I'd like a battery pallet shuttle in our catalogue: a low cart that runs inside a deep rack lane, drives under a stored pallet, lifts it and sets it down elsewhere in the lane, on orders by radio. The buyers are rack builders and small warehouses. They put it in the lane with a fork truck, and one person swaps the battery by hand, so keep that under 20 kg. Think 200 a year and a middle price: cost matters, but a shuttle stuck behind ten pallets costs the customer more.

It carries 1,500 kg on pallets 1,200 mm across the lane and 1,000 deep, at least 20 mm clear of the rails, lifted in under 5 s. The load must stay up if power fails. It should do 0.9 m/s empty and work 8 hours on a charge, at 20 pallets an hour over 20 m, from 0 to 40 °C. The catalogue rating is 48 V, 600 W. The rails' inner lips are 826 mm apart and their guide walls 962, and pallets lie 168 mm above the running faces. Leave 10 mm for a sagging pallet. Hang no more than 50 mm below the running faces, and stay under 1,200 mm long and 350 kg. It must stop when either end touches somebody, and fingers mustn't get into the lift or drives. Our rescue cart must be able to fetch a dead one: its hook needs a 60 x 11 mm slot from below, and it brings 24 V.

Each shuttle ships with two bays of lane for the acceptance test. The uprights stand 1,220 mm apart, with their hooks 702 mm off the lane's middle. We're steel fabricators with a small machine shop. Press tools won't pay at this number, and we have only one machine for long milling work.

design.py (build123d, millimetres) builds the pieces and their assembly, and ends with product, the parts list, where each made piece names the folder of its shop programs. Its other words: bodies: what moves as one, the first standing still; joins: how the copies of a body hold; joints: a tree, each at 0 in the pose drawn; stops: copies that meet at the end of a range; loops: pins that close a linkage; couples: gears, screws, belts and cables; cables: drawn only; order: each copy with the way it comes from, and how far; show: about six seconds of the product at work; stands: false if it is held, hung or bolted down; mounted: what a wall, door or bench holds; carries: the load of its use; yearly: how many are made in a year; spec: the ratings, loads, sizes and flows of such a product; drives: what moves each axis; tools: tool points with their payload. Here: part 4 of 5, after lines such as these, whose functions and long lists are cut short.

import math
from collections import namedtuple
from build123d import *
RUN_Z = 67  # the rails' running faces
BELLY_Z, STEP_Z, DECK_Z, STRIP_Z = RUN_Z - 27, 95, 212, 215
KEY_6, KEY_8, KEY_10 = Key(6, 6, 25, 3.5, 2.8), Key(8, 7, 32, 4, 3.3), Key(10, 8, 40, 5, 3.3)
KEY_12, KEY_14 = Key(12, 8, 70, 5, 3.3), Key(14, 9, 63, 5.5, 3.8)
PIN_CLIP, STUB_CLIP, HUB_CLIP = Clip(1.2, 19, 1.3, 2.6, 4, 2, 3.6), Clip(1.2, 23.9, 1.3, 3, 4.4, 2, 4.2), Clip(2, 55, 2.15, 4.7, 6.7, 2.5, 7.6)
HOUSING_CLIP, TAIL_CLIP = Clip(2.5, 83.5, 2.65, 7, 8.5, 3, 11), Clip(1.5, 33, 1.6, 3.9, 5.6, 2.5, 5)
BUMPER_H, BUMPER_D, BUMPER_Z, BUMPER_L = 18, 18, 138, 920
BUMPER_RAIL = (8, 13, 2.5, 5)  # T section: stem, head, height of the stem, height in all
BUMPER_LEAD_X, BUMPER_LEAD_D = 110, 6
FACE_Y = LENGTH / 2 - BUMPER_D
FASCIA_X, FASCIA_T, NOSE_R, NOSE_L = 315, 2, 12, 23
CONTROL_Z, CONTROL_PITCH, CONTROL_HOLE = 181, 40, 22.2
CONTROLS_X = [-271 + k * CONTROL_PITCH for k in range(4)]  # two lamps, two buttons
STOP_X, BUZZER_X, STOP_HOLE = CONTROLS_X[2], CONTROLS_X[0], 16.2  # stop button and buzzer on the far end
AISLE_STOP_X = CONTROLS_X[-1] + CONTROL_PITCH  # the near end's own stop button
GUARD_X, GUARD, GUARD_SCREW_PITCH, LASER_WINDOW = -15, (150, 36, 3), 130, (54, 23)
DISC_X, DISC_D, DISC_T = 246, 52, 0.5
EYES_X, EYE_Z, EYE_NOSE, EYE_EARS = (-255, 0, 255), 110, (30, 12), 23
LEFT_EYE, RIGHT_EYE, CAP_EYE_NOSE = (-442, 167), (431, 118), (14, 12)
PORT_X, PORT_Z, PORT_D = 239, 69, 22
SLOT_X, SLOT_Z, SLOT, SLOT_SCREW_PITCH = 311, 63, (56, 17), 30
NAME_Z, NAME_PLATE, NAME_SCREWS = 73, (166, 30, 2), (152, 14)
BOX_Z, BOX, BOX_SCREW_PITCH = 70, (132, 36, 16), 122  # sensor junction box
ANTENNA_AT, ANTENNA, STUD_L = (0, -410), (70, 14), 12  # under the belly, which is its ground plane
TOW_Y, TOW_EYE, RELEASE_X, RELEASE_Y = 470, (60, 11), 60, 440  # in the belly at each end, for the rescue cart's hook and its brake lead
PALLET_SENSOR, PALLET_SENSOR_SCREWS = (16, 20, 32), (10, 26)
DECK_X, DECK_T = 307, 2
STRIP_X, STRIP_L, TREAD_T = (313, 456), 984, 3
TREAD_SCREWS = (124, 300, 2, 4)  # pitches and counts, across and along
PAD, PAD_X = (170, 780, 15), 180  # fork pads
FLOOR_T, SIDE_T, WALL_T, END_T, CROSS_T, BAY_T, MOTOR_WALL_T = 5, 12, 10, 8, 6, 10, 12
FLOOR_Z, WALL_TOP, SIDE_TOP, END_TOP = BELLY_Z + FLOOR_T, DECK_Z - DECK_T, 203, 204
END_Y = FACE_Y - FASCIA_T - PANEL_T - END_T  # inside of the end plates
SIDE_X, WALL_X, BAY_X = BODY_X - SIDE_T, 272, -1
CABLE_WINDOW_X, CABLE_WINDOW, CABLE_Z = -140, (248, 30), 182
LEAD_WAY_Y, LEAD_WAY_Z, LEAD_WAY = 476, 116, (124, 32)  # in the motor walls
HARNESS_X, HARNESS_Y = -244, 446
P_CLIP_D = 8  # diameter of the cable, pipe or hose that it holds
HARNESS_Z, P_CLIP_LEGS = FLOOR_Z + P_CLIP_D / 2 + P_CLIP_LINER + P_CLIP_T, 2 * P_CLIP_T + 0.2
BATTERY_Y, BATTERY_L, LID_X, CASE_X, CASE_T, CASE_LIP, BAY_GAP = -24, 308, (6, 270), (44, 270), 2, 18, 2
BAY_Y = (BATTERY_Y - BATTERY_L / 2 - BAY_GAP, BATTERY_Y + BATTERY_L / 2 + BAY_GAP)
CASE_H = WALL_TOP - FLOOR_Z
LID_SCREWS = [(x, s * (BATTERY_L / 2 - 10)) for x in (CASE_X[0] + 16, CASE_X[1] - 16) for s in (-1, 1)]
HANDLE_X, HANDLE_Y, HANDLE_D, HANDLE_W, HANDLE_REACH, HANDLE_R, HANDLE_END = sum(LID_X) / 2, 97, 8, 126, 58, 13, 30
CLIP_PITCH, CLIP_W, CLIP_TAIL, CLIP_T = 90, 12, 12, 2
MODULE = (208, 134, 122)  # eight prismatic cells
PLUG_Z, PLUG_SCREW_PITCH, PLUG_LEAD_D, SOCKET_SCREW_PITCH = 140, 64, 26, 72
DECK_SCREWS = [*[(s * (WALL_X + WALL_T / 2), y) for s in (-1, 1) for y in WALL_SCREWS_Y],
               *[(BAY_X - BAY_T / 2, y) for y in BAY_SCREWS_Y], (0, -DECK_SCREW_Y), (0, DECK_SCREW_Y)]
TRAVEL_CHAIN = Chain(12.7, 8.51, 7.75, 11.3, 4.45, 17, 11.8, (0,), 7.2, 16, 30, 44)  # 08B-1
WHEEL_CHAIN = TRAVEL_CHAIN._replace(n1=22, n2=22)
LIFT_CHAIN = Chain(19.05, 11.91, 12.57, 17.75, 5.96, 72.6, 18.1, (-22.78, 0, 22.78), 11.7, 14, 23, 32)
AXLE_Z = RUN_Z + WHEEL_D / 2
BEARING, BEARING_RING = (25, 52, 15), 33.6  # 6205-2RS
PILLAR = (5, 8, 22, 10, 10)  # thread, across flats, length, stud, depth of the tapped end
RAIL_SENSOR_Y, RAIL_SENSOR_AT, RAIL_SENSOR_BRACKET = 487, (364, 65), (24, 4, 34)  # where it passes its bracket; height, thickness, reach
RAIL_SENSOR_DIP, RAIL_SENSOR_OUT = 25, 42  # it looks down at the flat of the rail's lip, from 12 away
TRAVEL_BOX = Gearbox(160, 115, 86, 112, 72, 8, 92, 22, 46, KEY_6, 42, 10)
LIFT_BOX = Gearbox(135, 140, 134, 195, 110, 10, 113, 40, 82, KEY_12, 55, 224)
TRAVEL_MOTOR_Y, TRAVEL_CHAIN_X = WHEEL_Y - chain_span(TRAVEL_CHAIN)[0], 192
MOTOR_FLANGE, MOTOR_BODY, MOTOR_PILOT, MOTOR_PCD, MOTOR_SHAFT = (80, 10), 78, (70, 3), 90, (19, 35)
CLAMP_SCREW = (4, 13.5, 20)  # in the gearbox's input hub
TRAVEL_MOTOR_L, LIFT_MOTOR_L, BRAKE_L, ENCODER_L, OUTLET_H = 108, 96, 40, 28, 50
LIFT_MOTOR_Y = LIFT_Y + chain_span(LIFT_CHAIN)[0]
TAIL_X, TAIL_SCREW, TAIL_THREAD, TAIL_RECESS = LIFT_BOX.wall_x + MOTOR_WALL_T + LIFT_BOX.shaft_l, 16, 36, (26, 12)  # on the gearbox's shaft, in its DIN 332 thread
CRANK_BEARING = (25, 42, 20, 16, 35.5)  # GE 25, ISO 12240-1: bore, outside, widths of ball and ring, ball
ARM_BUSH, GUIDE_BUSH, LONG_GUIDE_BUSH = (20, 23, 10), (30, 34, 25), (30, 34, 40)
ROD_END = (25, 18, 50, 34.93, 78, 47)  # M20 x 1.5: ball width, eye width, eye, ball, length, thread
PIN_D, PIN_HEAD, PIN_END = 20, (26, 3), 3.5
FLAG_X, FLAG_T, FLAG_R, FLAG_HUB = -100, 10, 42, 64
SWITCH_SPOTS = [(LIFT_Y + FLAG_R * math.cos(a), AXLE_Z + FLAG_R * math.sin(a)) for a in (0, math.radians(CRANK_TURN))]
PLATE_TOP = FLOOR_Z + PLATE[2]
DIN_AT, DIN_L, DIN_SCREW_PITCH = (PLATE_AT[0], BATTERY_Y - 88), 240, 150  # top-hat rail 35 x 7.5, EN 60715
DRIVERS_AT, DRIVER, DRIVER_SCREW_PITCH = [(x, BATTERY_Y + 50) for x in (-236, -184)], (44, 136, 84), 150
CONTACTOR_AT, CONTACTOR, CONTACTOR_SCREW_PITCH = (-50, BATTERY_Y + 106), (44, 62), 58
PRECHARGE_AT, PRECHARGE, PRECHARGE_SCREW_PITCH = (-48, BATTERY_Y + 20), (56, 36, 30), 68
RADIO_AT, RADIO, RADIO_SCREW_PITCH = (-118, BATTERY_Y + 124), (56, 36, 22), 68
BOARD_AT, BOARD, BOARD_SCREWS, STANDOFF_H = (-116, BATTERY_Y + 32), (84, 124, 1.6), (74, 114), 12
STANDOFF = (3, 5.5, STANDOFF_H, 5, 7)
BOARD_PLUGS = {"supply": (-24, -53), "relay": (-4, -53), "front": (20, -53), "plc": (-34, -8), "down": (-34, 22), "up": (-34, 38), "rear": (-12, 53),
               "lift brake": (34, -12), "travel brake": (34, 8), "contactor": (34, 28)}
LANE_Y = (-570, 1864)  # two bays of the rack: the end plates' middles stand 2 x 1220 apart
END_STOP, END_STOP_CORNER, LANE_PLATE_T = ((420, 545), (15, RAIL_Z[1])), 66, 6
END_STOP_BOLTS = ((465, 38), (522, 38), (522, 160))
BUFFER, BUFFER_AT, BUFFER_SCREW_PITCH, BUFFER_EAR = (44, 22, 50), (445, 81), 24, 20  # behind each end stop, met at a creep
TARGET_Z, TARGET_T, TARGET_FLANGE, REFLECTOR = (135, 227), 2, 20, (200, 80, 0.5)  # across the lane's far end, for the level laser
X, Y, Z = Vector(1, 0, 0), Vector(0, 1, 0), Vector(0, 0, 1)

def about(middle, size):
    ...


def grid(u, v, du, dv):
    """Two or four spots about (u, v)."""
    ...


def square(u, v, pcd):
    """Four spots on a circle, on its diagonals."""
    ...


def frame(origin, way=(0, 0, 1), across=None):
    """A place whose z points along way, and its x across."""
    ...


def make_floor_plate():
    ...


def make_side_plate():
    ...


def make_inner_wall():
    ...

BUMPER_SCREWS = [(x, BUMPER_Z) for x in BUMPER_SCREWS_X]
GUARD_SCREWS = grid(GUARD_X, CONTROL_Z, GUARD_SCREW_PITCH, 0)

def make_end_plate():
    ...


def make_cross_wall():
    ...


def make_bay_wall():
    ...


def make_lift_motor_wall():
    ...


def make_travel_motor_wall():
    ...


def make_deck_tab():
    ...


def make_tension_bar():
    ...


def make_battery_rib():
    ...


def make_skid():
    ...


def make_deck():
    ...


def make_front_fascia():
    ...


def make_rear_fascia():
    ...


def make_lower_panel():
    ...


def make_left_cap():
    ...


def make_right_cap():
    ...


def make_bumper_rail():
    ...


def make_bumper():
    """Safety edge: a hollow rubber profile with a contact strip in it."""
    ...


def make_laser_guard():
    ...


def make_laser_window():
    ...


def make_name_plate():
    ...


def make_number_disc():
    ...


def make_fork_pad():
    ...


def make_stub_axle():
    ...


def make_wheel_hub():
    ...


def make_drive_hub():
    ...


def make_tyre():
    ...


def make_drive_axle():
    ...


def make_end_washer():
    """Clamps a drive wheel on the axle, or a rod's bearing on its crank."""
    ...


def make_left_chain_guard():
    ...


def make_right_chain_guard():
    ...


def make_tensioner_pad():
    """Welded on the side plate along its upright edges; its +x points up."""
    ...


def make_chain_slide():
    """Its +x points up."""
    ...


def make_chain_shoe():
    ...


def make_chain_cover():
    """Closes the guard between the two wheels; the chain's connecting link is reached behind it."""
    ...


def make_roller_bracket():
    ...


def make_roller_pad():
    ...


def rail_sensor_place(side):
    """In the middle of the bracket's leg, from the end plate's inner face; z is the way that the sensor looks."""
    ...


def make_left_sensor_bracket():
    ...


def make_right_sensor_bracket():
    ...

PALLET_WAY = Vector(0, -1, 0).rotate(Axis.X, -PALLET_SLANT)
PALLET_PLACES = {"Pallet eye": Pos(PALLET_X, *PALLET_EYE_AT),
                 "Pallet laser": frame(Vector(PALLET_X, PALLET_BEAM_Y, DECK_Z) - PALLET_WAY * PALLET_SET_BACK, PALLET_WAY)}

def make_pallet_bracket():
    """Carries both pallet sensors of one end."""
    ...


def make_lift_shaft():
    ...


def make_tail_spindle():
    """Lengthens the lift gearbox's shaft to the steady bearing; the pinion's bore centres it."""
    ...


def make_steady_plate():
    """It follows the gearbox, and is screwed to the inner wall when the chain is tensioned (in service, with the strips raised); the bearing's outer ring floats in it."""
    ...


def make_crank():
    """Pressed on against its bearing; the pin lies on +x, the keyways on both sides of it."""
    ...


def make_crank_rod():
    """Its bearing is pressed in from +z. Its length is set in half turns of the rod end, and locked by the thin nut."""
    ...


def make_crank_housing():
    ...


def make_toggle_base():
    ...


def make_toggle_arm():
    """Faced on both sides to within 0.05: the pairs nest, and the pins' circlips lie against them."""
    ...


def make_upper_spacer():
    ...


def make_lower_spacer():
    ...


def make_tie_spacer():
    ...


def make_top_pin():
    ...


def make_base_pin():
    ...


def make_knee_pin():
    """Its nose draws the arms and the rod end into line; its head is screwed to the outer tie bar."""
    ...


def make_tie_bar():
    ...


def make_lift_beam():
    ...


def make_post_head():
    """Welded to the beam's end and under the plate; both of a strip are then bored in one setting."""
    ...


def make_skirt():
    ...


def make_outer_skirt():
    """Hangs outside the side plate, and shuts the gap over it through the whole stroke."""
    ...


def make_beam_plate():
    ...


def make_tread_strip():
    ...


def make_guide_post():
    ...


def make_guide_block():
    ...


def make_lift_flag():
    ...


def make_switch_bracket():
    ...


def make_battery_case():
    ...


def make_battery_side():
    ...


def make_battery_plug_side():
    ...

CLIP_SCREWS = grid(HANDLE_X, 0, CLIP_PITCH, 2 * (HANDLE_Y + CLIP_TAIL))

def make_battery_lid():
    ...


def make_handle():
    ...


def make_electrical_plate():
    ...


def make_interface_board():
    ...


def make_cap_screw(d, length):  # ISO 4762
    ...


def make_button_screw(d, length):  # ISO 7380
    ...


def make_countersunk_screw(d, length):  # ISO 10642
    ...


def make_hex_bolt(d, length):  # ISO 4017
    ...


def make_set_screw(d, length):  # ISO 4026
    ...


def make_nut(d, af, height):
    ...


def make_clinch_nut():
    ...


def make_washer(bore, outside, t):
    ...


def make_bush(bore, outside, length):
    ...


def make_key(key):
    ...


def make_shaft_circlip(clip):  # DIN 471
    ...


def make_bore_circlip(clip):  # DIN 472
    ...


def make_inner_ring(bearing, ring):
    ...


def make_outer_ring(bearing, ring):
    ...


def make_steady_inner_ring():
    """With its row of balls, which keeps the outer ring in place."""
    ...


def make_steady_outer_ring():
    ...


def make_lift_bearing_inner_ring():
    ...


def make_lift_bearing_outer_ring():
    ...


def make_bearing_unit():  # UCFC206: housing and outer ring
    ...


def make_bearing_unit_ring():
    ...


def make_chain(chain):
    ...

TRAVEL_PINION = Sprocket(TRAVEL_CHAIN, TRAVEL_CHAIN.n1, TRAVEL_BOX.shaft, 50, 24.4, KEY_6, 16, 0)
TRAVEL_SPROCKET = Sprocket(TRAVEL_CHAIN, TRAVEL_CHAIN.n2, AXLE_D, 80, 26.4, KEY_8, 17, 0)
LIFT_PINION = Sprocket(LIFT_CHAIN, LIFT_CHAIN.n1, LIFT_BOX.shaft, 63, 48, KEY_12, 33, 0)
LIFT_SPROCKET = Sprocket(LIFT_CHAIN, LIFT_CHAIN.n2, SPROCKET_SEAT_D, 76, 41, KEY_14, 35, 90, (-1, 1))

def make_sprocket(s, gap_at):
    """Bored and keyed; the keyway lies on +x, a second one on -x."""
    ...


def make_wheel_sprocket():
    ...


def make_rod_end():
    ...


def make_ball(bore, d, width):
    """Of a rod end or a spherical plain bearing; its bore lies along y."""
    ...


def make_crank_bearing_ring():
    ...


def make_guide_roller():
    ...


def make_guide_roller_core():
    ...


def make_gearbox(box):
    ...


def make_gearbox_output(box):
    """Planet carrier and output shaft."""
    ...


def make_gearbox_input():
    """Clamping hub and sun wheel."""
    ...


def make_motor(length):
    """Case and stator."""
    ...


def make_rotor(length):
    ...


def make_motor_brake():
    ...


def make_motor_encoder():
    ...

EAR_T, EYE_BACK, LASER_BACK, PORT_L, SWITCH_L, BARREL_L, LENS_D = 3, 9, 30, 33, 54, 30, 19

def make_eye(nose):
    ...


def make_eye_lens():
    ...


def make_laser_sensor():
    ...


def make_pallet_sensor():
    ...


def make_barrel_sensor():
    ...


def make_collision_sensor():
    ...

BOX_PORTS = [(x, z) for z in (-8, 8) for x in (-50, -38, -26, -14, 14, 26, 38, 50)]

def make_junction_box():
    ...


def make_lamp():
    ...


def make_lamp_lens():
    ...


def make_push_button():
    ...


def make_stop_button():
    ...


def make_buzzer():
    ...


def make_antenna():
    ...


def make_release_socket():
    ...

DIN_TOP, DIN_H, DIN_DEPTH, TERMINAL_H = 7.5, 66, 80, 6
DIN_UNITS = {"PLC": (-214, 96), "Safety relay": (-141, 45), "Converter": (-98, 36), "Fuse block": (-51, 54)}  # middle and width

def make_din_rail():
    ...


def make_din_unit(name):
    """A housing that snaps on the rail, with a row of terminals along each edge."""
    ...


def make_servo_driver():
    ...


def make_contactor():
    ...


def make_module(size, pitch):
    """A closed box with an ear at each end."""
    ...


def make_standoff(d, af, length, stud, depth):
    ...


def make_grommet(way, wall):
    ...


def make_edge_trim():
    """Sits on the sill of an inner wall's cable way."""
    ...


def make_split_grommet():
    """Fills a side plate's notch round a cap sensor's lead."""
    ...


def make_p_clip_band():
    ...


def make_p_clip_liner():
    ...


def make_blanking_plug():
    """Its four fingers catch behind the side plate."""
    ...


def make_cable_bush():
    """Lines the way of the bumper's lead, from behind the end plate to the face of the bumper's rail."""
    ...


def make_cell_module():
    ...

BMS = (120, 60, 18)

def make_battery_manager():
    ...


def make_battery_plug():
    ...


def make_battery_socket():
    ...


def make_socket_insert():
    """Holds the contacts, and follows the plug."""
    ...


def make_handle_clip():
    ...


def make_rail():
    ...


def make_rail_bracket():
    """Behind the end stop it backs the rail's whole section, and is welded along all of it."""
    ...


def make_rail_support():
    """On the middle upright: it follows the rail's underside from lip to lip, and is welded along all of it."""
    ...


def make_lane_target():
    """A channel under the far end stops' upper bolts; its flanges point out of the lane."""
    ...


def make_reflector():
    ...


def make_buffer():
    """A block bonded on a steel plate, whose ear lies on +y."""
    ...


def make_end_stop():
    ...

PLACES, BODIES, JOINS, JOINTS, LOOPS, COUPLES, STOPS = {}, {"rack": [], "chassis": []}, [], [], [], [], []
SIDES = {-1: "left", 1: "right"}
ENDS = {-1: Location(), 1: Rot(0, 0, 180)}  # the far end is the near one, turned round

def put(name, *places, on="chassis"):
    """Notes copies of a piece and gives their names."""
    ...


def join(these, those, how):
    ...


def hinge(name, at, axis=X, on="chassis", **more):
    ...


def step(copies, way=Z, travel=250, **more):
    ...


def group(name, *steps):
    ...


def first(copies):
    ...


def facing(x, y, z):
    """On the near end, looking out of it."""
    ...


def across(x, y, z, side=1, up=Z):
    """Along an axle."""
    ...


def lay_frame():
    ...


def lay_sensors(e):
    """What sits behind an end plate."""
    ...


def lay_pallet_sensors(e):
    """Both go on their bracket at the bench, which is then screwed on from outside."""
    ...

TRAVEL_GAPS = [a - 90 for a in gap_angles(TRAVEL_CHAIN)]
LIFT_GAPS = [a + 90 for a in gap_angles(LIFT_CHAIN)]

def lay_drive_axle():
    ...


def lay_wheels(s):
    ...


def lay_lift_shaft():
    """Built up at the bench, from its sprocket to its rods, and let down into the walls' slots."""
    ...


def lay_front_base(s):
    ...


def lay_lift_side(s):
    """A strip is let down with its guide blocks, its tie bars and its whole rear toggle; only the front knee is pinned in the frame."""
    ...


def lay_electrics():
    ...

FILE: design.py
def lay_face(e):
    """Lower panel, fascia, caps and bumper of one end."""
    end, out, name = ENDS[e], Y * e, "front" if e < 0 else "rear"
    face = lambda x, z, proud=0: end * facing(x, -FACE_Y - proud, z)
    flush = end * Pos(0, -FACE_Y, 0)
    sheet, pane = put(f"{name.title()} fascia", flush), put("Laser window", face(GUARD_X, CONTROL_Z))
    join(pane, sheet, "glue")
    build = [first(sheet), step(pane, out, 30)]
    caps = put("Left cap", flush) + put("Right cap", flush)
    if e < 0:
        spots = [face(x, CONTROL_Z) for x in CONTROLS_X]
        for kind, at in zip(("White lamp", "Green lamp"), spots):
            lamp, lens = put(kind, at), put(f"{kind} lens", at)
            join(lens, lamp, "press")
            build.append(step(lamp + lens, out, 50))
        stop = face(AISLE_STOP_X, CONTROL_Z)
        build.append(step(put("Power button", spots[2]) + put("Reset button", spots[3]) + put("Emergency stop button", stop), out, 50))
        disc = put("Number disc", face(DISC_X, CONTROL_Z - 1))
        join(disc, sheet, "glue")
        build += [step(put("Panel nut M22", *[at * Pos(0, 0, -FASCIA_T - 3) for at in spots]) + put("Panel nut M16", stop * Pos(0, 0, -FASCIA_T - 4)), -out, 50),
                  step(disc, out, 20)]
    else:
        spots = face(STOP_X, CONTROL_Z), face(BUZZER_X, CONTROL_Z)
        build += [step(put("Emergency stop button", spots[0]) + put("Buzzer", spots[1]), out, 50),
                  step(put("Panel nut M16", *[at * Pos(0, 0, -FASCIA_T - 4) for at in spots]), -out, 50)]
    rail, bumper = put("Bumper rail", flush * Pos(0, 0, BUMPER_Z)), put("Bumper", flush * Pos(0, 0, BUMPER_Z))
    join(bumper, rail, "snap")  # its lead goes through first, then its lips are pressed over the T
    return [step(put("Lower panel", flush * Pos(0, FASCIA_T, 0)), out, 40), step(put("Name plate", face(0, NAME_Z, -FASCIA_T)), out, 20),
            step(put("Button screw M4x10, thread lock", *[face(x, z, NAME_PLATE[2] - FASCIA_T) for x, z in grid(0, NAME_Z, *NAME_SCREWS)]), out, 20),
            group(f"{name} fascia", *build), step([f"@{name} fascia"], out, 60), step(put("Laser guard", face(GUARD_X, CONTROL_Z)), out, 30),
            step(put("Countersunk screw M3x12, thread lock", *[face(x, z, GUARD[2]) for x, z in GUARD_SCREWS]), out, 20), step(caps, out, 60), step(rail, out, 30),
            step(put("Countersunk screw M4x16, nylon patch", *[face(x, z, BUMPER_RAIL[3]) for x, z in BUMPER_SCREWS]), out, 30), step(bumper, out, 30)]


def lay_top():
    pads = put("Fork pad", *[Pos(s * PAD_X, 0, BELLY_Z - PAD[2]) for s in SIDES])
    join(pads, ["Floor plate-1"], "glue")
    steps = [step(pads, -Z, 30), step(put("Deck", Pos(0, 0, WALL_TOP)), Z, 40),
             step(put("Button screw M5x10, thread lock", *[Pos(x, y, DECK_Z) for x, y in DECK_SCREWS]), Z, 20)]
    for s, side in SIDES.items():
        at = Pos(s * sum(STRIP_X) / 2, 0, STRIP_Z)
        steps += [step(put("Tread strip", at * Pos(0, 0, -TREAD_T), on=f"{side} strip"), Z, 30),
                  step(put("Countersunk screw M4x8, thread lock", *[at * p for p in GridLocations(*TREAD_SCREWS).locations], on=f"{side} strip"), Z, 20)]
    return steps


MODULE_X, MODULE_TOP = sum(CASE_X) / 2, FLOOR_Z + CASE_T + MODULE[2]


def lay_battery():
    body, at, lid = "battery", Pos(0, BATTERY_Y, FLOOR_Z), Pos(0, BATTERY_Y, DECK_Z)
    JOINTS.append({"name": body, "type": "slide", "on": "chassis", "moves": body, "at": [HANDLE_X, BATTERY_Y, FLOOR_Z],
                   "axis": [0, 0, 1], "range": [0, CASE_H + 20], "loose": True})
    case = put("Battery case", at, on=body)
    sides = put("Battery plug side", at * Pos(CASE_X[0], 0, 0), on=body) + put("Battery side", at * Pos(CASE_X[1] - CASE_T, 0, 0), on=body)
    cells = put("Cell module", *[at * Pos(MODULE_X, e * (MODULE[1] / 2 + 1), CASE_T) * Rot(0, 0, 90 - 90 * e) for e in ENDS], on=body)
    manager = put("Battery manager", Pos(MODULE_X + 20, BATTERY_Y + MODULE[1] / 2 + 1, MODULE_TOP), on=body)
    join(case, sides, "weld"), join(cells, case, "glue"), join(manager, cells[1:], "glue")
    cover = put("Battery lid", lid * Pos(0, 0, -DECK_T), on=body)
    nuts = [put("Clinch nut M4", *[lid * frame((x, y, -z), -Z) for x, y in spots], on=body) for spots, z in ((LID_SCREWS, DECK_T + CASE_T), (CLIP_SCREWS, DECK_T))]
    join(nuts[0], case, "press"), join(nuts[1], cover, "press")
    steps = [first(case), step(nuts[0], -Z, 10), step(sides[:1], -X, 30), step(sides[1:], X, 30),
             step(put("Battery plug", Pos(0, BATTERY_Y, PLUG_Z), on=body), -X, 30),
             step(put("Button screw M4x10, thread lock",
                      *[across(CASE_X[0] + CASE_T, y, PLUG_Z + 42) for y in about(BATTERY_Y, PLUG_SCREW_PITCH)], on=body), X, 20),
             step(cells), step(manager), group("battery lid", first(cover), step(nuts[1], -Z, 10)), step(["@battery lid"], Z, 30),
             step(put("Button screw M4x8, thread lock", *[lid * Pos(x, y, 0) for x, y in LID_SCREWS], on=body), Z, 20)]
    for e, name in ((-1, "front handle"), (1, "rear handle")):
        pivot = lid * Pos(HANDLE_X, e * HANDLE_Y, 0)
        bail = put("Handle", pivot * Pos(0, 0, HANDLE_D / 2 + 0.1) * ENDS[e], on=name)
        hinge(name, pivot.position + Z * (HANDLE_D / 2 + 0.1), X * -e, on=body, range=[0, 180], holds_by="hand")
        STOPS.extend({"joint": name, "at": angle, "between": [bail[0], "Battery lid-1"]} for angle in (0, 180))
        steps += [step(bail, Z, 30), step(put("Handle clip", *[pivot * Pos(x, 0, 0) * ENDS[-e] for x in about(0, CLIP_PITCH)], on=body), Z, 30)]
    steps.append(step(put("Button screw M4x8, thread lock", *[lid * Pos(x, y, CLIP_T) for x, y in CLIP_SCREWS], on=body), Z, 20))
    return [group(body, *steps), step([f"@{body}"])]


def lay_lane():
    hands, t = [Rot(0, 0, 90 - 90 * s) for s in SIDES], LANE_PLATE_T
    rails = put("Rail", *[Pos(0, sum(LANE_Y) / 2, 0) * hand for hand in hands], on="rack")
    supports = put("Rail support", *[Pos(0, sum(LANE_Y) / 2, 0) * hand for hand in hands], on="rack")
    join(supports[:1], rails[:1], "weld"), join(supports[1:], rails[1:], "weld")
    reach, steps = [y - e * (BUFFER[2] + END_Y + END_T) for e, y in zip(ENDS, LANE_Y)], [first(rails), step(supports, -Z, 250)]
    JOINTS.append({"name": "travel", "type": "slide", "on": "rack", "moves": "chassis", "at": [0, 0, RUN_Z],
                   "axis": [0, 1, 0], "range": reach, "lifts_off": True})
    for k, (e, y) in enumerate(zip(ENDS, LANE_Y)):
        brackets, stops = (put(name, *[Pos(0, y + e * t * n, 0) * hand for hand in hands], on="rack") for name, n in (("Rail bracket", 0.5), ("End stop", 1.5)))
        join(brackets[:1], rails[:1], "weld"), join(brackets[1:], rails[1:], "weld")
        pads = [frame((s * BUFFER_AT[0], y, BUFFER_AT[1]), Y * -e, X * e) for s in SIDES]
        buffers = put("Buffer", *pads, on="rack")
        STOPS.append({"joint": "travel", "at": reach[k], "between": [f"Skid-{k + 1}", buffers[0]]})
        spots = [frame((s * x, y + 2 * e * t, z), Y * e) for s in SIDES for x, z in END_STOP_BOLTS]
        seats = [at * Pos(0, 0, TARGET_T if e > 0 and at.position.Z > TARGET_Z[0] else 0) for at in spots]
        steps += [step(brackets, Y * e, 30), step(stops, Y * e, 30)]
        if e > 0:  # the near end stays open for the forks
            target, foil = put("Lane target", Pos(0, y + 2 * t, 0), on="rack"), put("Reflector", facing(-GUARD_X, y + 2 * t, CONTROL_Z), on="rack")
            join(foil, target, "glue")
            steps += [step(target, Y, 30), step(foil, -Y, 30)]
        steps += [step(put("Washer M10", *seats, on="rack"), Y * e, 30), step(put("Bolt M10x30", *[at * Pos(0, 0, 2) for at in seats], on="rack"), Y * e, 50),
                  step(put("Lock nut M10", *[at * frame((0, 0, -2 * t), -Z) for at in spots], on="rack"), Y * -e, 30), step(buffers, Y * -e, 30),
                  step(put("Button screw M5x8, thread lock", *[at * Pos(u, BUFFER_EAR, EAR_T) for at in pads for u in about(0, BUFFER_SCREW_PITCH)], on="rack"), Y * -e, 60)]
    return steps


ORDER = [*lay_lane(), group("shuttle", *lay_frame(), *lay_sensors(-1), *lay_sensors(1), *lay_drive_axle(), *lay_front_base(-1), *lay_front_base(1),
                            *lay_lift_shaft(), *lay_pallet_sensors(-1), *lay_pallet_sensors(1), *lay_lift_side(-1), *lay_lift_side(1),
                            *lay_wheels(-1), *lay_wheels(1), *lay_electrics(), *lay_face(-1), *lay_face(1), *lay_top(), *lay_battery()),
         step(["@shuttle"], Z, 300)]


def copies(name, piece):
    return [place * piece for place in PLACES[name]]


if __name__ == "__main__":
    assembly = Compound(children=[
        *copies("Floor plate", make_floor_plate()),  # Floor plate
        *copies("Side plate", make_side_plate()),  # Side plate
        *copies("Inner wall", make_inner_wall()),  # Inner wall
        *copies("End plate", make_end_plate()),  # End plate
        *copies("Cross wall", make_cross_wall()),  # Cross wall
        *copies("Bay wall", make_bay_wall()),  # Bay wall
        *copies("Lift motor wall", make_lift_motor_wall()),  # Lift motor wall
        *copies("Travel motor wall", make_travel_motor_wall()),  # Travel motor wall
        *copies("Tension bar", make_tension_bar()),  # Tension bar
        *copies("Deck tab", make_deck_tab()),  # Deck tab
        *copies("Battery rib", make_battery_rib()),  # Battery rib
        *copies("Skid", make_skid()),  # Skid
        *copies("Left chain guard", make_left_chain_guard()),  # Left chain guard
        *copies("Right chain guard", make_right_chain_guard()),  # Right chain guard
        *copies("Tensioner pad", make_tensioner_pad()),  # Tensioner pad
        *copies("Deck", make_deck()),  # Deck
        *copies("Front fascia", make_front_fascia()),  # Front fascia
        *copies("Rear fascia", make_rear_fascia()),  # Rear fascia
        *copies("Lower panel", make_lower_panel()),  # Lower panel
        *copies("Left cap", make_left_cap()),  # Left cap
        *copies("Right cap", make_right_cap()),  # Right cap
        *copies("Bumper rail", make_bumper_rail()),  # Bumper rail
        *copies("Laser guard", make_laser_guard()),  # Laser guard
        *copies("Laser window", make_laser_window()),  # Laser window
        *copies("Name plate", make_name_plate()),  # Name plate
        *copies("Number disc", make_number_disc()),  # Number disc
        *copies("Fork pad", make_fork_pad()),  # Fork pad
        *copies("Stub axle", make_stub_axle()),  # Stub axle
        *copies("Wheel hub", make_wheel_hub()),  # Wheel hub
        *copies("Drive hub", make_drive_hub()),  # Drive hub
        *copies("Tyre", make_tyre()),  # Tyre
        *copies("Drive tyre", make_tyre()),  # Drive tyre
        *copies("Drive axle", make_drive_axle()),  # Drive axle
        *copies("End washer", make_end_washer()),  # End washer
        *copies("Chain slide", make_chain_slide()),  # Chain slide
        *copies("Chain shoe", make_chain_shoe()),  # Chain shoe
        *copies("Chain cover", make_chain_cover()),  # Chain cover
        *copies("Roller bracket", make_roller_bracket()),  # Roller bracket
        *copies("Roller pad", make_roller_pad()),  # Roller pad
        *copies("Left sensor bracket", make_left_sensor_bracket()),  # Left sensor bracket
        *copies("Right sensor bracket", make_right_sensor_bracket()),  # Right sensor bracket
        *copies("Pallet bracket", make_pallet_bracket()),  # Pallet bracket
        *copies("Lift shaft", make_lift_shaft()),  # Lift shaft
        *copies("Crank", make_crank()),  # Crank
        *copies("Crank housing", make_crank_housing()),  # Crank housing
        *copies("Crank rod", make_crank_rod()),  # Crank rod
        *copies("Tail spindle", make_tail_spindle()),  # Tail spindle
        *copies("Steady plate", make_steady_plate()),  # Steady plate
        *copies("Toggle base", make_toggle_base()),  # Toggle base
        *copies("Toggle arm", make_toggle_arm()),  # Toggle arm
        *copies("Upper spacer", make_upper_spacer()),  # Upper spacer
        *copies("Lower spacer", make_lower_spacer()),  # Lower spacer
        *copies("Tie spacer", make_tie_spacer()),  # Tie spacer
        *copies("Top pin", make_top_pin()),  # Top pin
        *copies("Base pin", make_base_pin()),  # Base pin
        *copies("Knee pin", make_knee_pin()),  # Knee pin
        *copies("Tie bar", make_tie_bar()),  # Tie bar
        *copies("Lift beam", make_lift_beam()),  # Lift beam
        *copies("Beam plate", make_beam_plate()),  # Beam plate
        *copies("Post head", make_post_head()),  # Post head
        *copies("Skirt", make_skirt()),  # Skirt
        *copies("Outer skirt", make_outer_skirt()),  # Outer skirt
        *copies("Tread strip", make_tread_strip()),  # Tread strip
        *copies("Guide post", make_guide_post()),  # Guide post
        *copies("Guide block", make_guide_block()),  # Guide block
        *copies("Lift flag", make_lift_flag()),  # Lift flag
        *copies("Switch bracket", make_switch_bracket()),  # Switch bracket
        *copies("Battery case", make_battery_case()),  # Battery case
        *copies("Battery side", make_battery_side()),  # Battery side
        *copies("Battery plug side", make_battery_plug_side()),  # Battery plug side
        *copies("Battery lid", make_battery_lid()),  # Battery lid
        *copies("Handle", make_handle()),  # Handle
        *copies("Electrical plate", make_electrical_plate()),  # Electrical plate
        *copies("Interface board", make_interface_board()),  # Interface board
        *copies("Bumper", make_bumper()),  # Bumper
        *copies("Grommet", make_grommet(CABLE_WINDOW, CROSS_T)),  # Grommet
        *copies("Motor wall grommet", make_grommet(LEAD_WAY, MOTOR_WALL_T)),  # Motor wall grommet
        *copies("Edge trim", make_edge_trim()),  # Edge trim
        *copies("Split grommet", make_split_grommet()),  # Split grommet
        *copies("P-clip band", make_p_clip_band()),  # P-clip band
        *copies("P-clip liner", make_p_clip_liner()),  # P-clip liner
        *copies("Blanking plug", make_blanking_plug()),  # Blanking plug
        *copies("Cable bush", make_cable_bush()),  # Cable bush
        *copies("Bearing unit", make_bearing_unit()),  # Bearing unit
        *copies("Bearing unit ring", make_bearing_unit_ring()),  # Bearing unit ring
        *copies("Bearing inner ring", make_inner_ring(BEARING, BEARING_RING)),  # Bearing inner ring
        *copies("Bearing outer ring", make_outer_ring(BEARING, BEARING_RING)),  # Bearing outer ring
        *copies("Steady bearing inner ring", make_steady_inner_ring()),  # Steady bearing inner ring
        *copies("Steady bearing outer ring", make_steady_outer_ring()),  # Steady bearing outer ring
        *copies("Lift bearing inner ring", make_lift_bearing_inner_ring()),  # Lift bearing inner ring
        *copies("Lift bearing outer ring", make_lift_bearing_outer_ring()),  # Lift bearing outer ring
        *copies("Wheel sprocket", make_wheel_sprocket()),  # Wheel sprocket
        *copies("Rod end", make_rod_end()),  # Rod end
        *copies("Rod end ball", make_ball(PIN_D, ROD_END[3], ROD_END[0])),  # Rod end ball
        *copies("Crank bearing ring", make_crank_bearing_ring()),  # Crank bearing ring
        *copies("Crank bearing ball", make_ball(CRANK_BEARING[0], CRANK_BEARING[4], CRANK_BEARING[2])),  # Crank bearing ball
        *copies("Guide roller", make_guide_roller()),  # Guide roller
        *copies("Guide roller core", make_guide_roller_core()),  # Guide roller core
        *copies("Laser sensor", make_laser_sensor()),  # Laser sensor
        *copies("Pallet eye", make_pallet_sensor()),  # Pallet eye
        *copies("Pallet laser", make_pallet_sensor()),  # Pallet laser
        *copies("Junction box", make_junction_box()),  # Junction box
        *copies("Antenna", make_antenna()),  # Antenna
        *copies("Release socket", make_release_socket()),  # Release socket
        *copies("DIN rail", make_din_rail()),  # DIN rail
        *copies("Servo driver", make_servo_driver()),  # Servo driver
        *copies("Contactor", make_contactor()),  # Contactor
        *copies("Precharge relay", make_module(PRECHARGE, PRECHARGE_SCREW_PITCH)),  # Precharge relay
        *copies("Standoff", make_standoff(*STANDOFF)),  # Standoff
        *copies("Cover pillar", make_standoff(*PILLAR)),  # Cover pillar
        *copies("Cell module", make_cell_module()),  # Cell module
        *copies("Battery manager", make_battery_manager()),  # Battery manager
        *copies("Battery plug", make_battery_plug()),  # Battery plug
        *copies("Battery socket", make_battery_socket()),  # Battery socket
        *copies("Socket insert", make_socket_insert()),  # Socket insert
        *copies("Handle clip", make_handle_clip()),  # Handle clip
        *copies("Rail", make_rail()),  # Rail
        *copies("Rail bracket", make_rail_bracket()),  # Rail bracket
        *copies("Rail support", make_rail_support()),  # Rail support
        *copies("Buffer", make_buffer()),  # Buffer
        *copies("End stop", make_end_stop()),  # End stop
        *copies("Lane target", make_lane_target()),  # Lane target
        *copies("Reflector", make_reflector()),  # Reflector
        *copies("Travel motor", make_motor(TRAVEL_MOTOR_L)),  # Travel motor
        *copies("Travel rotor", make_rotor(TRAVEL_MOTOR_L)),  # Travel rotor
        *copies("Travel brake", make_motor_brake()),  # Travel brake
        *copies("Travel encoder", make_motor_encoder()),  # Travel encoder
        *copies("Travel gearbox", make_gearbox(TRAVEL_BOX)),  # Travel gearbox
        *copies("Travel gearbox output", make_gearbox_output(TRAVEL_BOX)),  # Travel gearbox output
        *copies("Travel gearbox input", make_gearbox_input()),  # Travel gearbox input
        *copies("Travel pinion", make_sprocket(TRAVEL_PINION, TRAVEL_GAPS[0])),  # Travel pinion
        *copies("Travel sprocket", make_sprocket(TRAVEL_SPROCKET, TRAVEL_GAPS[1])),  # Travel sprocket
        *copies("Travel chain", make_chain(TRAVEL_CHAIN)),  # Travel chain
        *copies("Lift motor", make_motor(LIFT_MOTOR_L)),  # Lift motor
        *copies("Lift rotor", make_rotor(LIFT_MOTOR_L)),  # Lift rotor
        *copies("Lift brake", make_motor_brake()),  # Lift brake
        *copies("Lift encoder", make_motor_encoder()),  # Lift encoder
        *copies("Lift gearbox", make_gearbox(LIFT_BOX)),  # Lift gearbox
        *copies("Lift gearbox output", make_gearbox_output(LIFT_BOX)),  # Lift gearbox output
        *copies("Lift gearbox input", make_gearbox_input()),  # Lift gearbox input
        *copies("Lift pinion", make_sprocket(LIFT_PINION, LIFT_GAPS[0])),  # Lift pinion
        *copies("Lift sprocket", make_sprocket(LIFT_SPROCKET, LIFT_GAPS[1])),  # Lift sprocket
        *copies("Lift chain", make_chain(LIFT_CHAIN)),  # Lift chain
        *copies("Wheel chain", make_chain(WHEEL_CHAIN)),  # Wheel chain
        *copies("Photo sensor", make_eye(EYE_NOSE)),  # Photo sensor
        *copies("Photo sensor lens", make_eye_lens()),  # Photo sensor lens
        *copies("Cap sensor", make_eye(CAP_EYE_NOSE)),  # Cap sensor
        *copies("Cap sensor lens", make_eye_lens()),  # Cap sensor lens
        *copies("Collision sensor", make_collision_sensor()),  # Collision sensor
        *copies("Rail sensor", make_barrel_sensor()),  # Rail sensor
        *copies("Lift switch", make_barrel_sensor()),  # Lift switch
        *copies("White lamp", make_lamp()),  # White lamp
        *copies("White lamp lens", make_lamp_lens()),  # White lamp lens
        *copies("Green lamp", make_lamp()),  # Green lamp
        *copies("Green lamp lens", make_lamp_lens()),  # Green lamp lens
        *copies("Power button", make_push_button()),  # Power button
        *copies("Reset button", make_push_button()),  # Reset button
        *copies("Emergency stop button", make_stop_button()),  # Emergency stop button
        *copies("Buzzer", make_buzzer()),  # Buzzer
        *copies("Radio receiver", make_module(RADIO, RADIO_SCREW_PITCH)),  # Radio receiver
        *copies("PLC", make_din_unit("PLC")),  # PLC
        *copies("Safety relay", make_din_unit("Safety relay")),  # Safety relay
        *copies("Converter", make_din_unit("Converter")),  # Converter
        *copies("Fuse block", make_din_unit("Fuse block")),  # Fuse block
        *copies("Arm bush", make_bush(*ARM_BUSH)),  # Arm bush
        *copies("Guide bush", make_bush(*GUIDE_BUSH)),  # Guide bush
        *copies("Long guide bush", make_bush(*LONG_GUIDE_BUSH)),  # Long guide bush
        *copies("Key 6x25", make_key(KEY_6)),  # Key 6x25
        *copies("Key 8x32", make_key(KEY_8)),  # Key 8x32
        *copies("Key 10x40", make_key(KEY_10)),  # Key 10x40
        *copies("Key 12x70", make_key(KEY_12)),  # Key 12x70
        *copies("Key 14x63", make_key(KEY_14)),  # Key 14x63
        *copies("Pin circlip", make_shaft_circlip(PIN_CLIP)),  # Pin circlip
        *copies("Stub circlip", make_shaft_circlip(STUB_CLIP)),  # Stub circlip
        *copies("Tail circlip", make_shaft_circlip(TAIL_CLIP)),  # Tail circlip
        *copies("Hub circlip", make_bore_circlip(HUB_CLIP)),  # Hub circlip
        *copies("Housing circlip", make_bore_circlip(HOUSING_CLIP)),  # Housing circlip
        *copies("Sensor nut M12", make_nut(12, 17, 4)),  # Sensor nut M12
        *copies("Sensor nut M18", make_nut(18, 24, 4)),  # Sensor nut M18
        *copies("Panel nut M16", make_nut(16, 19, 4)),  # Panel nut M16
        *copies("Panel nut M22", make_nut(22, 25, 3)),  # Panel nut M22
        *copies("Lock nut M10", make_nut(10, 16, 11.4)),  # Lock nut M10
        *copies("Lock nut M20", make_nut(20, 30, 10)),  # Lock nut M20
        *copies("Nut M8", make_nut(8, 13, 6.8)),  # Nut M8
        *copies("Clinch nut M4", make_clinch_nut()),  # Clinch nut M4
        *copies("Washer M5", make_washer(5.3, 10, 1)),  # Washer M5
        *copies("Washer M8", make_washer(8.4, 16, 1.6)),  # Washer M8
        *copies("Washer M10", make_washer(10.5, 20, 2)),  # Washer M10
        *copies("Button screw M3x6, thread lock", make_button_screw(3, 6)),  # Button screw M3x6, thread lock
        *copies("Button screw M3x10, thread lock", make_button_screw(3, 10)),  # Button screw M3x10, thread lock
        *copies("Button screw M4x6, thread lock", make_button_screw(4, 6)),  # Button screw M4x6, thread lock
        *copies("Button screw M4x8, thread lock", make_button_screw(4, 8)),  # Button screw M4x8, thread lock
        *copies("Button screw M4x8, nylon patch", make_button_screw(4, 8)),  # Button screw M4x8, nylon patch
        *copies("Button screw M4x10, thread lock", make_button_screw(4, 10)),  # Button screw M4x10, thread lock
        *copies("Button screw M4x12, thread lock", make_button_screw(4, 12)),  # Button screw M4x12, thread lock
        *copies("Button screw M5x8, thread lock", make_button_screw(5, 8)),  # Button screw M5x8, thread lock
        *copies("Button screw M5x10, thread lock", make_button_screw(5, 10)),  # Button screw M5x10, thread lock
        *copies("Button screw M5x12, thread lock", make_button_screw(5, 12)),  # Button screw M5x12, thread lock
        *copies("Button screw M5x20, thread lock", make_button_screw(5, 20)),  # Button screw M5x20, thread lock
        *copies("Button screw M8x20, thread lock", make_button_screw(8, 20)),  # Button screw M8x20, thread lock
        *copies("Button screw M10x16, thread lock", make_button_screw(10, 16)),  # Button screw M10x16, thread lock
        *copies("Countersunk screw M3x12, thread lock", make_countersunk_screw(3, 12)),  # Countersunk screw M3x12, thread lock
        *copies("Countersunk screw M4x8, thread lock", make_countersunk_screw(4, 8)),  # Countersunk screw M4x8, thread lock
        *copies("Countersunk screw M4x16, nylon patch", make_countersunk_screw(4, 16)),  # Countersunk screw M4x16, nylon patch
        *copies("Countersunk screw M5x16, thread lock", make_countersunk_screw(5, 16)),  # Countersunk screw M5x16, thread lock
        *copies("Countersunk screw M8x20, thread lock", make_countersunk_screw(8, 20)),  # Countersunk screw M8x20, thread lock
        *copies("Cap screw M4x16, thread lock", make_cap_screw(4, 16)),  # Cap screw M4x16, thread lock
        *copies("Cap screw M6x20, thread lock", make_cap_screw(6, 20)),  # Cap screw M6x20, thread lock
        *copies("Cap screw M8x25, nylon patch", make_cap_screw(8, 25)),  # Cap screw M8x25, nylon patch
        *copies("Cap screw M8x30, nylon patch", make_cap_screw(8, 30)),  # Cap screw M8x30, nylon patch
        *copies("Cap screw M8x40, thread lock", make_cap_screw(8, 40)),  # Cap screw M8x40, thread lock
        *copies("Cap screw M10x20, thread lock", make_cap_screw(10, 20)),  # Cap screw M10x20, thread lock
        *copies("Cap screw M10x25, thread lock", make_cap_screw(10, 25)),  # Cap screw M10x25, thread lock
        *copies("Cap screw M10x25, nylon patch", make_cap_screw(10, 25)),  # Cap screw M10x25, nylon patch
        *copies("Cap screw M10x30, nylon patch", make_cap_screw(10, 30)),  # Cap screw M10x30, nylon patch
        *copies("Cap screw M16x40, thread lock", make_cap_screw(16, 40)),  # Cap screw M16x40, thread lock
        *copies("Bolt M8x20, thread lock", make_hex_bolt(8, 20)),  # Bolt M8x20, thread lock
        *copies("Bolt M10x30", make_hex_bolt(10, 30)),  # Bolt M10x30
        *copies("Bolt M10x55", make_hex_bolt(10, 55)),  # Bolt M10x55
        *copies("Set screw M6x6, thread lock", make_set_screw(6, 6)),  # Set screw M6x6, thread lock
        *copies("Set screw M6x10, thread lock", make_set_screw(6, 10)),  # Set screw M6x10, thread lock
        *copies("Set screw M6x16, thread lock", make_set_screw(6, 16)),  # Set screw M6x16, thread lock
    ])


# ================================================================ cables
def cable(d, colour, *corners, on="chassis"):
    """Runs straight from corner to corner, and round each on a radius of 3.4 diameters."""
    points = [Vector(c) for c in corners]
    ways = [(b - a).normalized() for a, b in zip(points, points[1:])]
    through = [(points[0], ways[0])]
    for corner, a, b in zip(points[1:], ways, ways[1:]):
        back = 3.4 * d * math.tan(math.radians(a.get_angle(b)) / 2)
        through += [(corner - a * back, a), (corner + b * back, b)]
    through.append((points[-1], ways[-1]))
    return {"d": d, "finish": f"{colour} rubber", "through": [[on, [round(v, 2) for v in p], [round(v, 4) for v in way]] for p, way in through]}

def end_cables(e):
    """From each sensor, lamp and buzzer of one end to its junction box."""
    def lead(port, lane, *corners):
        x, z = BOX_PORTS[port][0], BOX_Z + BOX_PORTS[port][1]
        way = [*corners, (x, -lane, z), (x, BOX[2] - END_Y, z)]
        return cable(3.5, "black", *[(-e * p[0], -e * p[1], p[2]) for p in way])

    def from_behind(port, lane, x, y, z):
        return lead(port, lane, (x, y, z), (x, -lane, z))

    behind, notch = 6 - END_Y, RIGHT_EYE[1]  # the gap between the end plate and the guide blocks
    eye, laser = [(at * Pos(0, 0, -PALLET_SENSOR[2])).position for at in PALLET_PLACES.values()]
    turn = laser - PALLET_WAY * 16
    leads = [from_behind(port, 476, x, EYE_BACK - END_Y, EYE_Z) for port, x in zip((10, 12, 13), EYES_X)]
    leads += [from_behind(11, 460, GUARD_X, LASER_BACK - END_Y, CONTROL_Z), lead(14, 456, tuple(eye), (eye.X, eye.Y, 140)),
              lead(4, 452, tuple(laser), tuple(turn), (84, turn.Y, turn.Z), (84, -452, 160)),
              lead(5 if e < 0 else 2, 466, *[(-e * RELEASE_X, -RELEASE_Y, z) for z in (BELLY_Z + STUD_L, 86)], (-e * 26, -RELEASE_Y, 86))]
    for s, (x, z), (port, rail, cap) in zip(SIDES, (LEFT_EYE, RIGHT_EYE), ((1, 0, 8), (6, 7, 15))):
        tail, bend = [(Pos(0, -END_Y, 0) * rail_sensor_place(s) * Pos(0, 0, RAIL_SENSOR_OUT - SWITCH_L - back)).position for back in (0, 4)]
        leads += [from_behind(port, 467, s * PORT_X, PORT_L - END_Y - END_T, PORT_Z),
                  lead(rail, 472, tuple(tail), tuple(bend), (s * 312, -RAIL_SENSOR_Y, bend.Z), (s * 270, -472, SLOT_Z - 1)),
                  lead(cap, 475, (x - s * CAP_EYE_NOSE[0] / 2, behind, z), *[(s * 414, behind, h) for h in (z, notch) if z != notch], (s * 370, behind, notch),
                       (s * 320, behind, 152), (s * 290, behind, 152), (s * 245, -475, 152))]
    controls = zip((9, 2), (474, 468), CONTROLS_X) if e < 0 else [(9, 474, BUZZER_X)]
    return leads + [from_behind(port, lane, x, BARREL_L - FACE_Y, CONTROL_Z) for port, lane, x in controls]


def din(name, dx, row):
    return DIN_UNITS[name][0] + dx, DIN_AT[1] + row * (DIN_DEPTH - 16) / 2, PLATE_TOP + DIN_H + TERMINAL_H


def driver(k, dy, dx=0):
    return DRIVERS_AT[k][0] + dx, DRIVERS_AT[k][1] + dy, PLATE_TOP + DRIVER[2] + TERMINAL_H


def plug(name):
    return BOARD_AT[0] + BOARD_PLUGS[name][0], BOARD_AT[1] + BOARD_PLUGS[name][1], PLATE_TOP + STANDOFF_H + BOARD[2]


def down_to(d, colour, terminal, *corners):
    """A cable that comes in over the electrics and drops on its terminal."""
    return cable(d, colour, *corners, (*terminal[:2], corners[-1][2]), terminal)


def arch(d, colour, a, b, z):
    return down_to(d, colour, b, a, (*tuple(a)[:2], z))


def motor_cables(k, box, y, length, e, brake):
    flange, z = box.wall_x - box.length, AXLE_Z + OUTLET_H
    inside = BAY_Y[e > 0] - e * 26
    outlets = ((9, "orange", flange + 18 - length, driver(k, e * 56)), (6, "green", flange - length - BRAKE_L - ENCODER_L / 2 + 2, driver(k, e * 40)),
               (4, "grey", flange - length - BRAKE_L / 2, plug(brake)))
    return [down_to(d, colour, terminal, (x, y - e * 13, z), (x, inside, z)) for d, colour, x, terminal in outlets]


def harness(e, name):
    """From a junction box along the floor, in two clips, and through the cross wall."""
    x, y = HARNESS_X, e * HARNESS_Y
    return down_to(P_CLIP_D, "grey", plug(name), (0, e * (END_Y - BOX[2]), BOX_Z), (0, y, BOX_Z), (-66, y, HARNESS_Z), (x, y, HARNESS_Z),
                   (x, e * 320, HARNESS_Z), (x, e * 250, CABLE_Z + 6), (x, BAY_Y[e > 0] - e * 24, CABLE_Z + 6))


def switch_lead(name, x, high, y, z):
    """Up beside the lift shaft, and over the motor."""
    return down_to(3.5, "black", plug(name), (FLAG_X - 2 - SWITCH_L, y, z), (x, y, z), (x, y, high), (x, BAY_Y[0] + 40, high))


def power_lead():
    """The power button wakes the battery's manager through the socket."""
    x, y, z = CONTROLS_X[2], BATTERY_Y - 21, PLUG_Z - 24
    return cable(3.5, "grey", (x, BARREL_L - FACE_Y, CONTROL_Z), (x, BAY_Y[0] + 22, CONTROL_Z), (-100, BAY_Y[0] + 52, 198), (-38, y, 198), (-38, y, z), (BAY_X, y, z))


def stop_cables():
    """Each safety edge, each stop button and the reset button has its own cable to the safety relay."""
    high, edge, button = CABLE_Z + 9, FACE_Y + BUMPER_D - 4, FACE_Y - BARREL_L
    front, rear, reset = BUMPER_LEAD_X, -BUMPER_LEAD_X, CONTROLS_X[3]
    return [down_to(3.5, "yellow", din("Safety relay", 18, -1), (front, -edge, BUMPER_Z), (front, -481, BUMPER_Z), (-123, -481, BUMPER_Z), (-123, -440, high)),
            down_to(3.5, "yellow", din("Safety relay", 18, 1), (rear, edge, BUMPER_Z), (rear, 440, BUMPER_Z), (rear, 400, high), (rear, 0, high)),
            down_to(3.5, "yellow", din("Safety relay", -18, 1), (-STOP_X, button, CONTROL_Z), (-STOP_X, 470, CONTROL_Z), (-STOP_X, 470, 145), (100, 470, 145),
                    (0, 440, 145), (-100, 425, 145), (-145, 400, high), (-145, 0, high)),
            down_to(3.5, "yellow", din("Safety relay", -10, -1), (reset, -button, CONTROL_Z)),
            down_to(3.5, "yellow", din("Safety relay", 13, -1), (AISLE_STOP_X, -button, CONTROL_Z), (AISLE_STOP_X, -230, CONTROL_Z), (-128, -200, CONTROL_Z))]


def from_socket(d, colour, terminal, dy, x, z):
    y = BATTERY_Y + dy
    return down_to(d, colour, terminal, (BAY_X, y, PLUG_Z - 24), (x, y, PLUG_Z - 24), (x, y, z))


def battery_cables():
    pole, z, manager = MODULE[0] * 7 / 16, MODULE_TOP + 12, (MODULE_X + 20 - BMS[0] / 2, MODULE_TOP + BMS[2] / 2)
    at, back = lambda x, y, h: (x, BATTERY_Y + y, h), manager[0] + BMS[0]
    return [cable(4.5, "red", at(MODULE_X + pole, -17, z), at(MODULE_X + pole, -17, z + 17),
                  at(MODULE_X + pole, 17, z + 17), at(MODULE_X + pole, 17, z), on="battery"),
            cable(4.5, "red", at(CASE_X[0], -5, z), at(MODULE_X - pole - 8, -13, z - 4), on="battery"),
            cable(4.5, "black", at(MODULE_X - pole + 8, 20, z - 2), at(95, 20, z - 2), at(95, 60, manager[1]), at(manager[0], 60, manager[1]), on="battery"),
            cable(4.5, "black", at(CASE_X[0], 4, z + 4), at(104, 2, z + 6), at(150, 20, z + 2), at(150, MODULE[1] / 2 + 1 - BMS[1] / 2, z), on="battery"),
            cable(3, "grey", at(CASE_X[0], -2, z + 8), at(110, -4, z + 12), at(175, 15, z + 2), at(175, MODULE[1] / 2 + 1 - BMS[1] / 2, z), on="battery"),
            cable(2.5, "grey", at(back, 84, manager[1]), at(252, 84, manager[1]), at(252, 84, MODULE_TOP), on="battery"),  # the cells' taps and thermistors
            cable(2.5, "grey", at(back, 56, manager[1]), at(259, 56, manager[1]), at(259, -68, manager[1]), at(259, -68, MODULE_TOP), on="battery")]


POLES = [(CONTACTOR_AT[0] + dx, CONTACTOR_AT[1], PLATE_TOP + CONTACTOR[1] + TERMINAL_H) for dx in (12, -12)]
RADIO_TOP, CONTACTOR_TOP = PLATE_TOP + RADIO[2], PLATE_TOP + CONTACTOR[1]
PRECHARGE_POLES = [(PRECHARGE_AT[0] + dx, PRECHARGE_AT[1] + dy, PLATE_TOP + PRECHARGE[2]) for dx, dy in ((10, 20), (-12, 20), (-12, -20))]
# 48 V, 60 A peak: battery (16 LiFePO4 cells, manager with fuse and thermistor) > socket > contactor (100 A) > fuses of 40 and 30 A > the two servo drivers; 6 mm2.
# Precharge: a relay with 47 ohm lies across the contactor (1.2 A at most) and feeds only the links' capacitors; the PLC closes the contactor once both drivers report 90%.
# On and off: power button > socket's signal contacts > manager's switch input; the plug is dead while the battery is out. The other two carry its CAN.
# 48 V, 10 A: ahead of the contactor > fuse > converter. 24 V, 5 A: converter > PLC, safety relay, interface board > junction boxes and sensors.
# The converter also feeds both drivers' logic inputs (0.2 A each), so that they and the encoders run with the contactor open, and count on through a stop.
# Travel motor (15 A, 38 A peak) and its encoder: right driver. Lift motor (13 A, 26 A peak) and its encoder: left driver. Both take orders from the PLC by CAN.
# Both brakes (24 V, 0.5 A) and the contactor's coil: switched by the interface board, fed through the safety relay, and clamped at 20 V to let go fast.
# Safety relay's inputs, each of two pulsed channels in its own cable: front edge, rear edge, both stop buttons, and the radio's stop contacts (the remote's stop button, or a lost link).
# It also reads the reset button, the radio's reset contact and the contactor's mirror contact. A stop takes both drivers' torque (STO), and drops contactor, precharge and brakes.
# Nothing starts again without a reset. With one edge still pressed, a reset frees the drives for 2 s, in which the PLC, told by the status cable which edge it is, creeps away from it.
# Level lasers, pallet eyes and lasers, collision and rail sensors, lamps and buzzer: their end's junction box (CAN); by them the PLC slows to a creep before it meets anything.
# The rear level laser reads the lane's target, which gives the place in the lane; the rail sensors read a slow mark 0.9 m before each end, where 0.56 m stop a full load,
# and a home mark 8 mm before the buffers. The lift runs only while a rail sensor of each side sees its rail.
# Lift switches: interface board > PLC. Radio: PLC; antenna by coax. Release sockets: the rescue cart's 24 V > junction box > harness > interface board > travel brake alone.
CABLES = [*end_cables(-1), *end_cables(1), harness(-1, "front"), harness(1, "rear"), *battery_cables(), *stop_cables(),
          *motor_cables(0, LIFT_BOX, LIFT_MOTOR_Y, LIFT_MOTOR_L, -1, "lift brake"),
          *motor_cables(1, TRAVEL_BOX, TRAVEL_MOTOR_Y, TRAVEL_MOTOR_L, 1, "travel brake"),
          *[switch_lead(name, x, CABLE_Z + up, *spot) for name, x, up, spot in zip(("down", "up"), (-185, -180), (5, 9), SWITCH_SPOTS)], power_lead(),
          down_to(2.8, "black", (RADIO_AT[0] - 18, RADIO_AT[1], RADIO_TOP), (*ANTENNA_AT, BELLY_Z + STUD_L), (*ANTENNA_AT, 76), (-72, -425, 76),
                  (-72, -425, CABLE_Z + 9), (-72, BAY_Y[0] + 20, CABLE_Z + 9), (-130, -60, 204)),
          from_socket(6, "red", POLES[0], 14, -32, 168), from_socket(6, "black", driver(1, 4, 7), 0, -44, 168),
          from_socket(3.5, "grey", din("PLC", 40, 1), -14, -30, 150),
          arch(6, "red", POLES[1], din("Fuse block", 0, 1), 158), arch(6, "red", Vector(POLES[1]) + X * 5, din("Fuse block", 18, 1), 165),
          arch(6, "red", din("Fuse block", 18, -1), driver(1, -10, 7), 170),
          arch(6, "red", din("Fuse block", 0, -1), driver(0, -10, 7), 163), arch(6, "black", driver(1, 4, -7), driver(0, 4, -7), 164),
          arch(3, "red", (POLES[0][0], POLES[0][1] - 5, POLES[0][2]), din("Fuse block", -18, 1), 142),
          arch(3, "red", Vector(POLES[0]) + X * 5, PRECHARGE_POLES[0], 132), arch(3, "red", Vector(POLES[1]) - Y * 5, PRECHARGE_POLES[1], 132),
          arch(3, "red", din("Fuse block", -18, -1), din("Converter", 8, -1), 136),
          arch(3, "black", driver(1, 16, 7), din("Converter", -8, -1), 154), arch(4, "grey", din("Converter", 10, 1), plug("supply"), 140),
          arch(4, "grey", din("Converter", 0, 1), din("PLC", 28, 1), 200), arch(4, "grey", din("Converter", -10, 1), din("Safety relay", 8, -1), 146),
          arch(3.5, "grey", din("Converter", 0, -1), driver(0, -48, -10), 202), arch(3.5, "grey", din("Converter", -14, -1), driver(1, -22, -10), 172),
          arch(4, "yellow", din("Safety relay", 6, 1), plug("relay"), 148), arch(6, "grey", din("PLC", 14, 1), plug("plc"), 166),
          arch(3.5, "yellow", din("Safety relay", -12, 1), driver(0, -34, 8), 174), arch(3.5, "yellow", din("Safety relay", -6, 1), driver(1, -34, 8), 160),
          arch(3.5, "yellow", din("Safety relay", 0, 1), (RADIO_AT[0] - 4, RADIO_AT[1], RADIO_TOP), 178),
          arch(3.5, "yellow", din("Safety relay", 12, 1), (CONTACTOR_AT[0], CONTACTOR_AT[1] + 14, CONTACTOR_TOP), 182),
          arch(3.5, "yellow", din("Safety relay", 2, -1), PRECHARGE_POLES[2], 152), arch(3.5, "grey", din("Safety relay", -18, -1), din("PLC", 20, -1), 140),
          arch(4, "purple", din("PLC", -30, 1), driver(0, -24), 156), arch(4, "purple", driver(0, 24), driver(1, 26), 156),
          arch(4, "grey", din("PLC", 0, 1), (RADIO_AT[0] + 10, RADIO_AT[1], RADIO_TOP), 184),
          arch(3.5, "grey", plug("contactor"), (CONTACTOR_AT[0], CONTACTOR_AT[1] - 14, CONTACTOR_TOP), 132)]


# ================================================================ the product
def made(material, finish, *names):
    return {name: {"folder": name.lower().replace(" ", "_"), "material": material, "finish": finish} for name in names}


def bought(what, material, finish, grams, *threads, **more):
    return {"bought": what, "material": material, "finish": finish, "grams": grams, **({"threads": list(threads)} if threads else {}), **more}


def thread(d, pitch, start, end, male=False):
    return {"male": male, "d": d, "pitch": pitch, "from": list(start), "to": list(end)}


def panel_nut(d, height, grams):
    return bought(f"panel nut M{d} x 1", "brass", "nickel", grams, thread(d, 1, (0, 0, 0), (0, 0, height)))


def standoff(sizes, pitch, material, finish, grams):
    d, af, length, stud, depth = sizes
    return bought(f"male-female hexagon standoff M{d}, {length} long with a stud of {stud}, {af} across flats, {material}", material, finish, grams,
                  thread(d, pitch, (0, 0, 0), (0, 0, -stud), True), thread(d, pitch, (0, 0, length), (0, 0, length - depth)))


def barrel(d, length):
    return thread(d, 1, (0, 0, 0), (0, 0, -length), True)


def drive_parts(name, box, watts, torque, grams, rating=""):
    motor = f"brushless servo motor 48 V {watts} W, {torque} N m at 3000 rpm, 80 mm flange, with encoder and 24 V spring brake 3.2 N m"
    gearbox = f"planetary gearbox {box.ratio}:1, {box.flange} mm flange with tensioning slots, lip seals{rating}"
    holes_, end = [thread(6, 1, (u, v, -box.length), (u, v, 15 - box.length)) for u, v in square(0, 0, MOTOR_PCD)], MOTOR_WALL_T + box.shaft_l
    centre = [thread(TAIL_SCREW, 2, (0, 0, end), (0, 0, end - TAIL_THREAD))] if box is LIFT_BOX else []
    return {f"{name} motor": bought(motor, "aluminium", "black paint", grams[0]), f"{name} rotor": bought(motor, "steel", "steel", 750),
            f"{name} brake": bought(motor, "steel", "dark grey paint", 650), f"{name} encoder": bought(motor, "PA6-GF30", "black plastic", 150),
            f"{name} gearbox": bought(gearbox, "steel", "aluminium", grams[1], *holes_), f"{name} gearbox output": bought(gearbox, "steel", "steel", grams[2], *centre),
            f"{name} gearbox input": bought(gearbox, "steel", "steel", 300, thread(4, 0.7, (-1, *CLAMP_SCREW[1:]), (-14, *CLAMP_SCREW[1:])))}


def sprocket(s, size, grams):
    way = Vector(1, 0, 0).rotate(Axis.Z, s.screw_angle)
    return bought(f"sprocket {size}, {s.teeth} teeth, hardened, bore {s.bore}, keyway {s.key.w}{' on both sides' * (len(s.key_sides) > 1)}", "steel C45", "blackened steel", grams,
                  thread(6, 1, way * s.hub / 2 + Z * s.screw_at, way * s.bore / 2 + Z * s.screw_at))


def bush(sizes, grams):
    return bought("wrapped composite bush {} x {} x {}".format(*sizes), "mild steel strip with sintered bronze and PTFE lining", "bronze", grams)


def key(k, grams):
    return bought(f"parallel key DIN6885 A {k.w} x {k.h} x {k.length}, steel C45", "steel C45", "bright steel", grams)


STEEL, BLACK, ZINC = "mild steel S235", "#17181a paint", "zinc steel"
STANDARDS = {"Button screw": "ISO7380", "Countersunk screw": "ISO10642", "Cap screw": "ISO4762", "Bolt": "ISO4017", "Set screw": "ISO4026", "Washer": "ISO7089"}
UNIT, ROD_END_NAME = "piloted round flange ball bearing UCFC 206, bore 30", "rod end M20 x 1.5, male, right-hand, bore 20, 42.5 kN"
LIFT_BEARING_NAME, STEADY_BEARING_NAME = "sealed spherical roller bearing 22208, 40 x 80 x 28", "sealed ball bearing 6007-2RS, 35 x 62 x 14"
CRANK_BEARING_NAME = "maintenance-free spherical plain bearing GE 25, 25 x 42 x 20, 51 kN"
SOCKET = "blind-mate power socket, 2 x 80 A and 4 signal contacts, floating 3 mm each way"
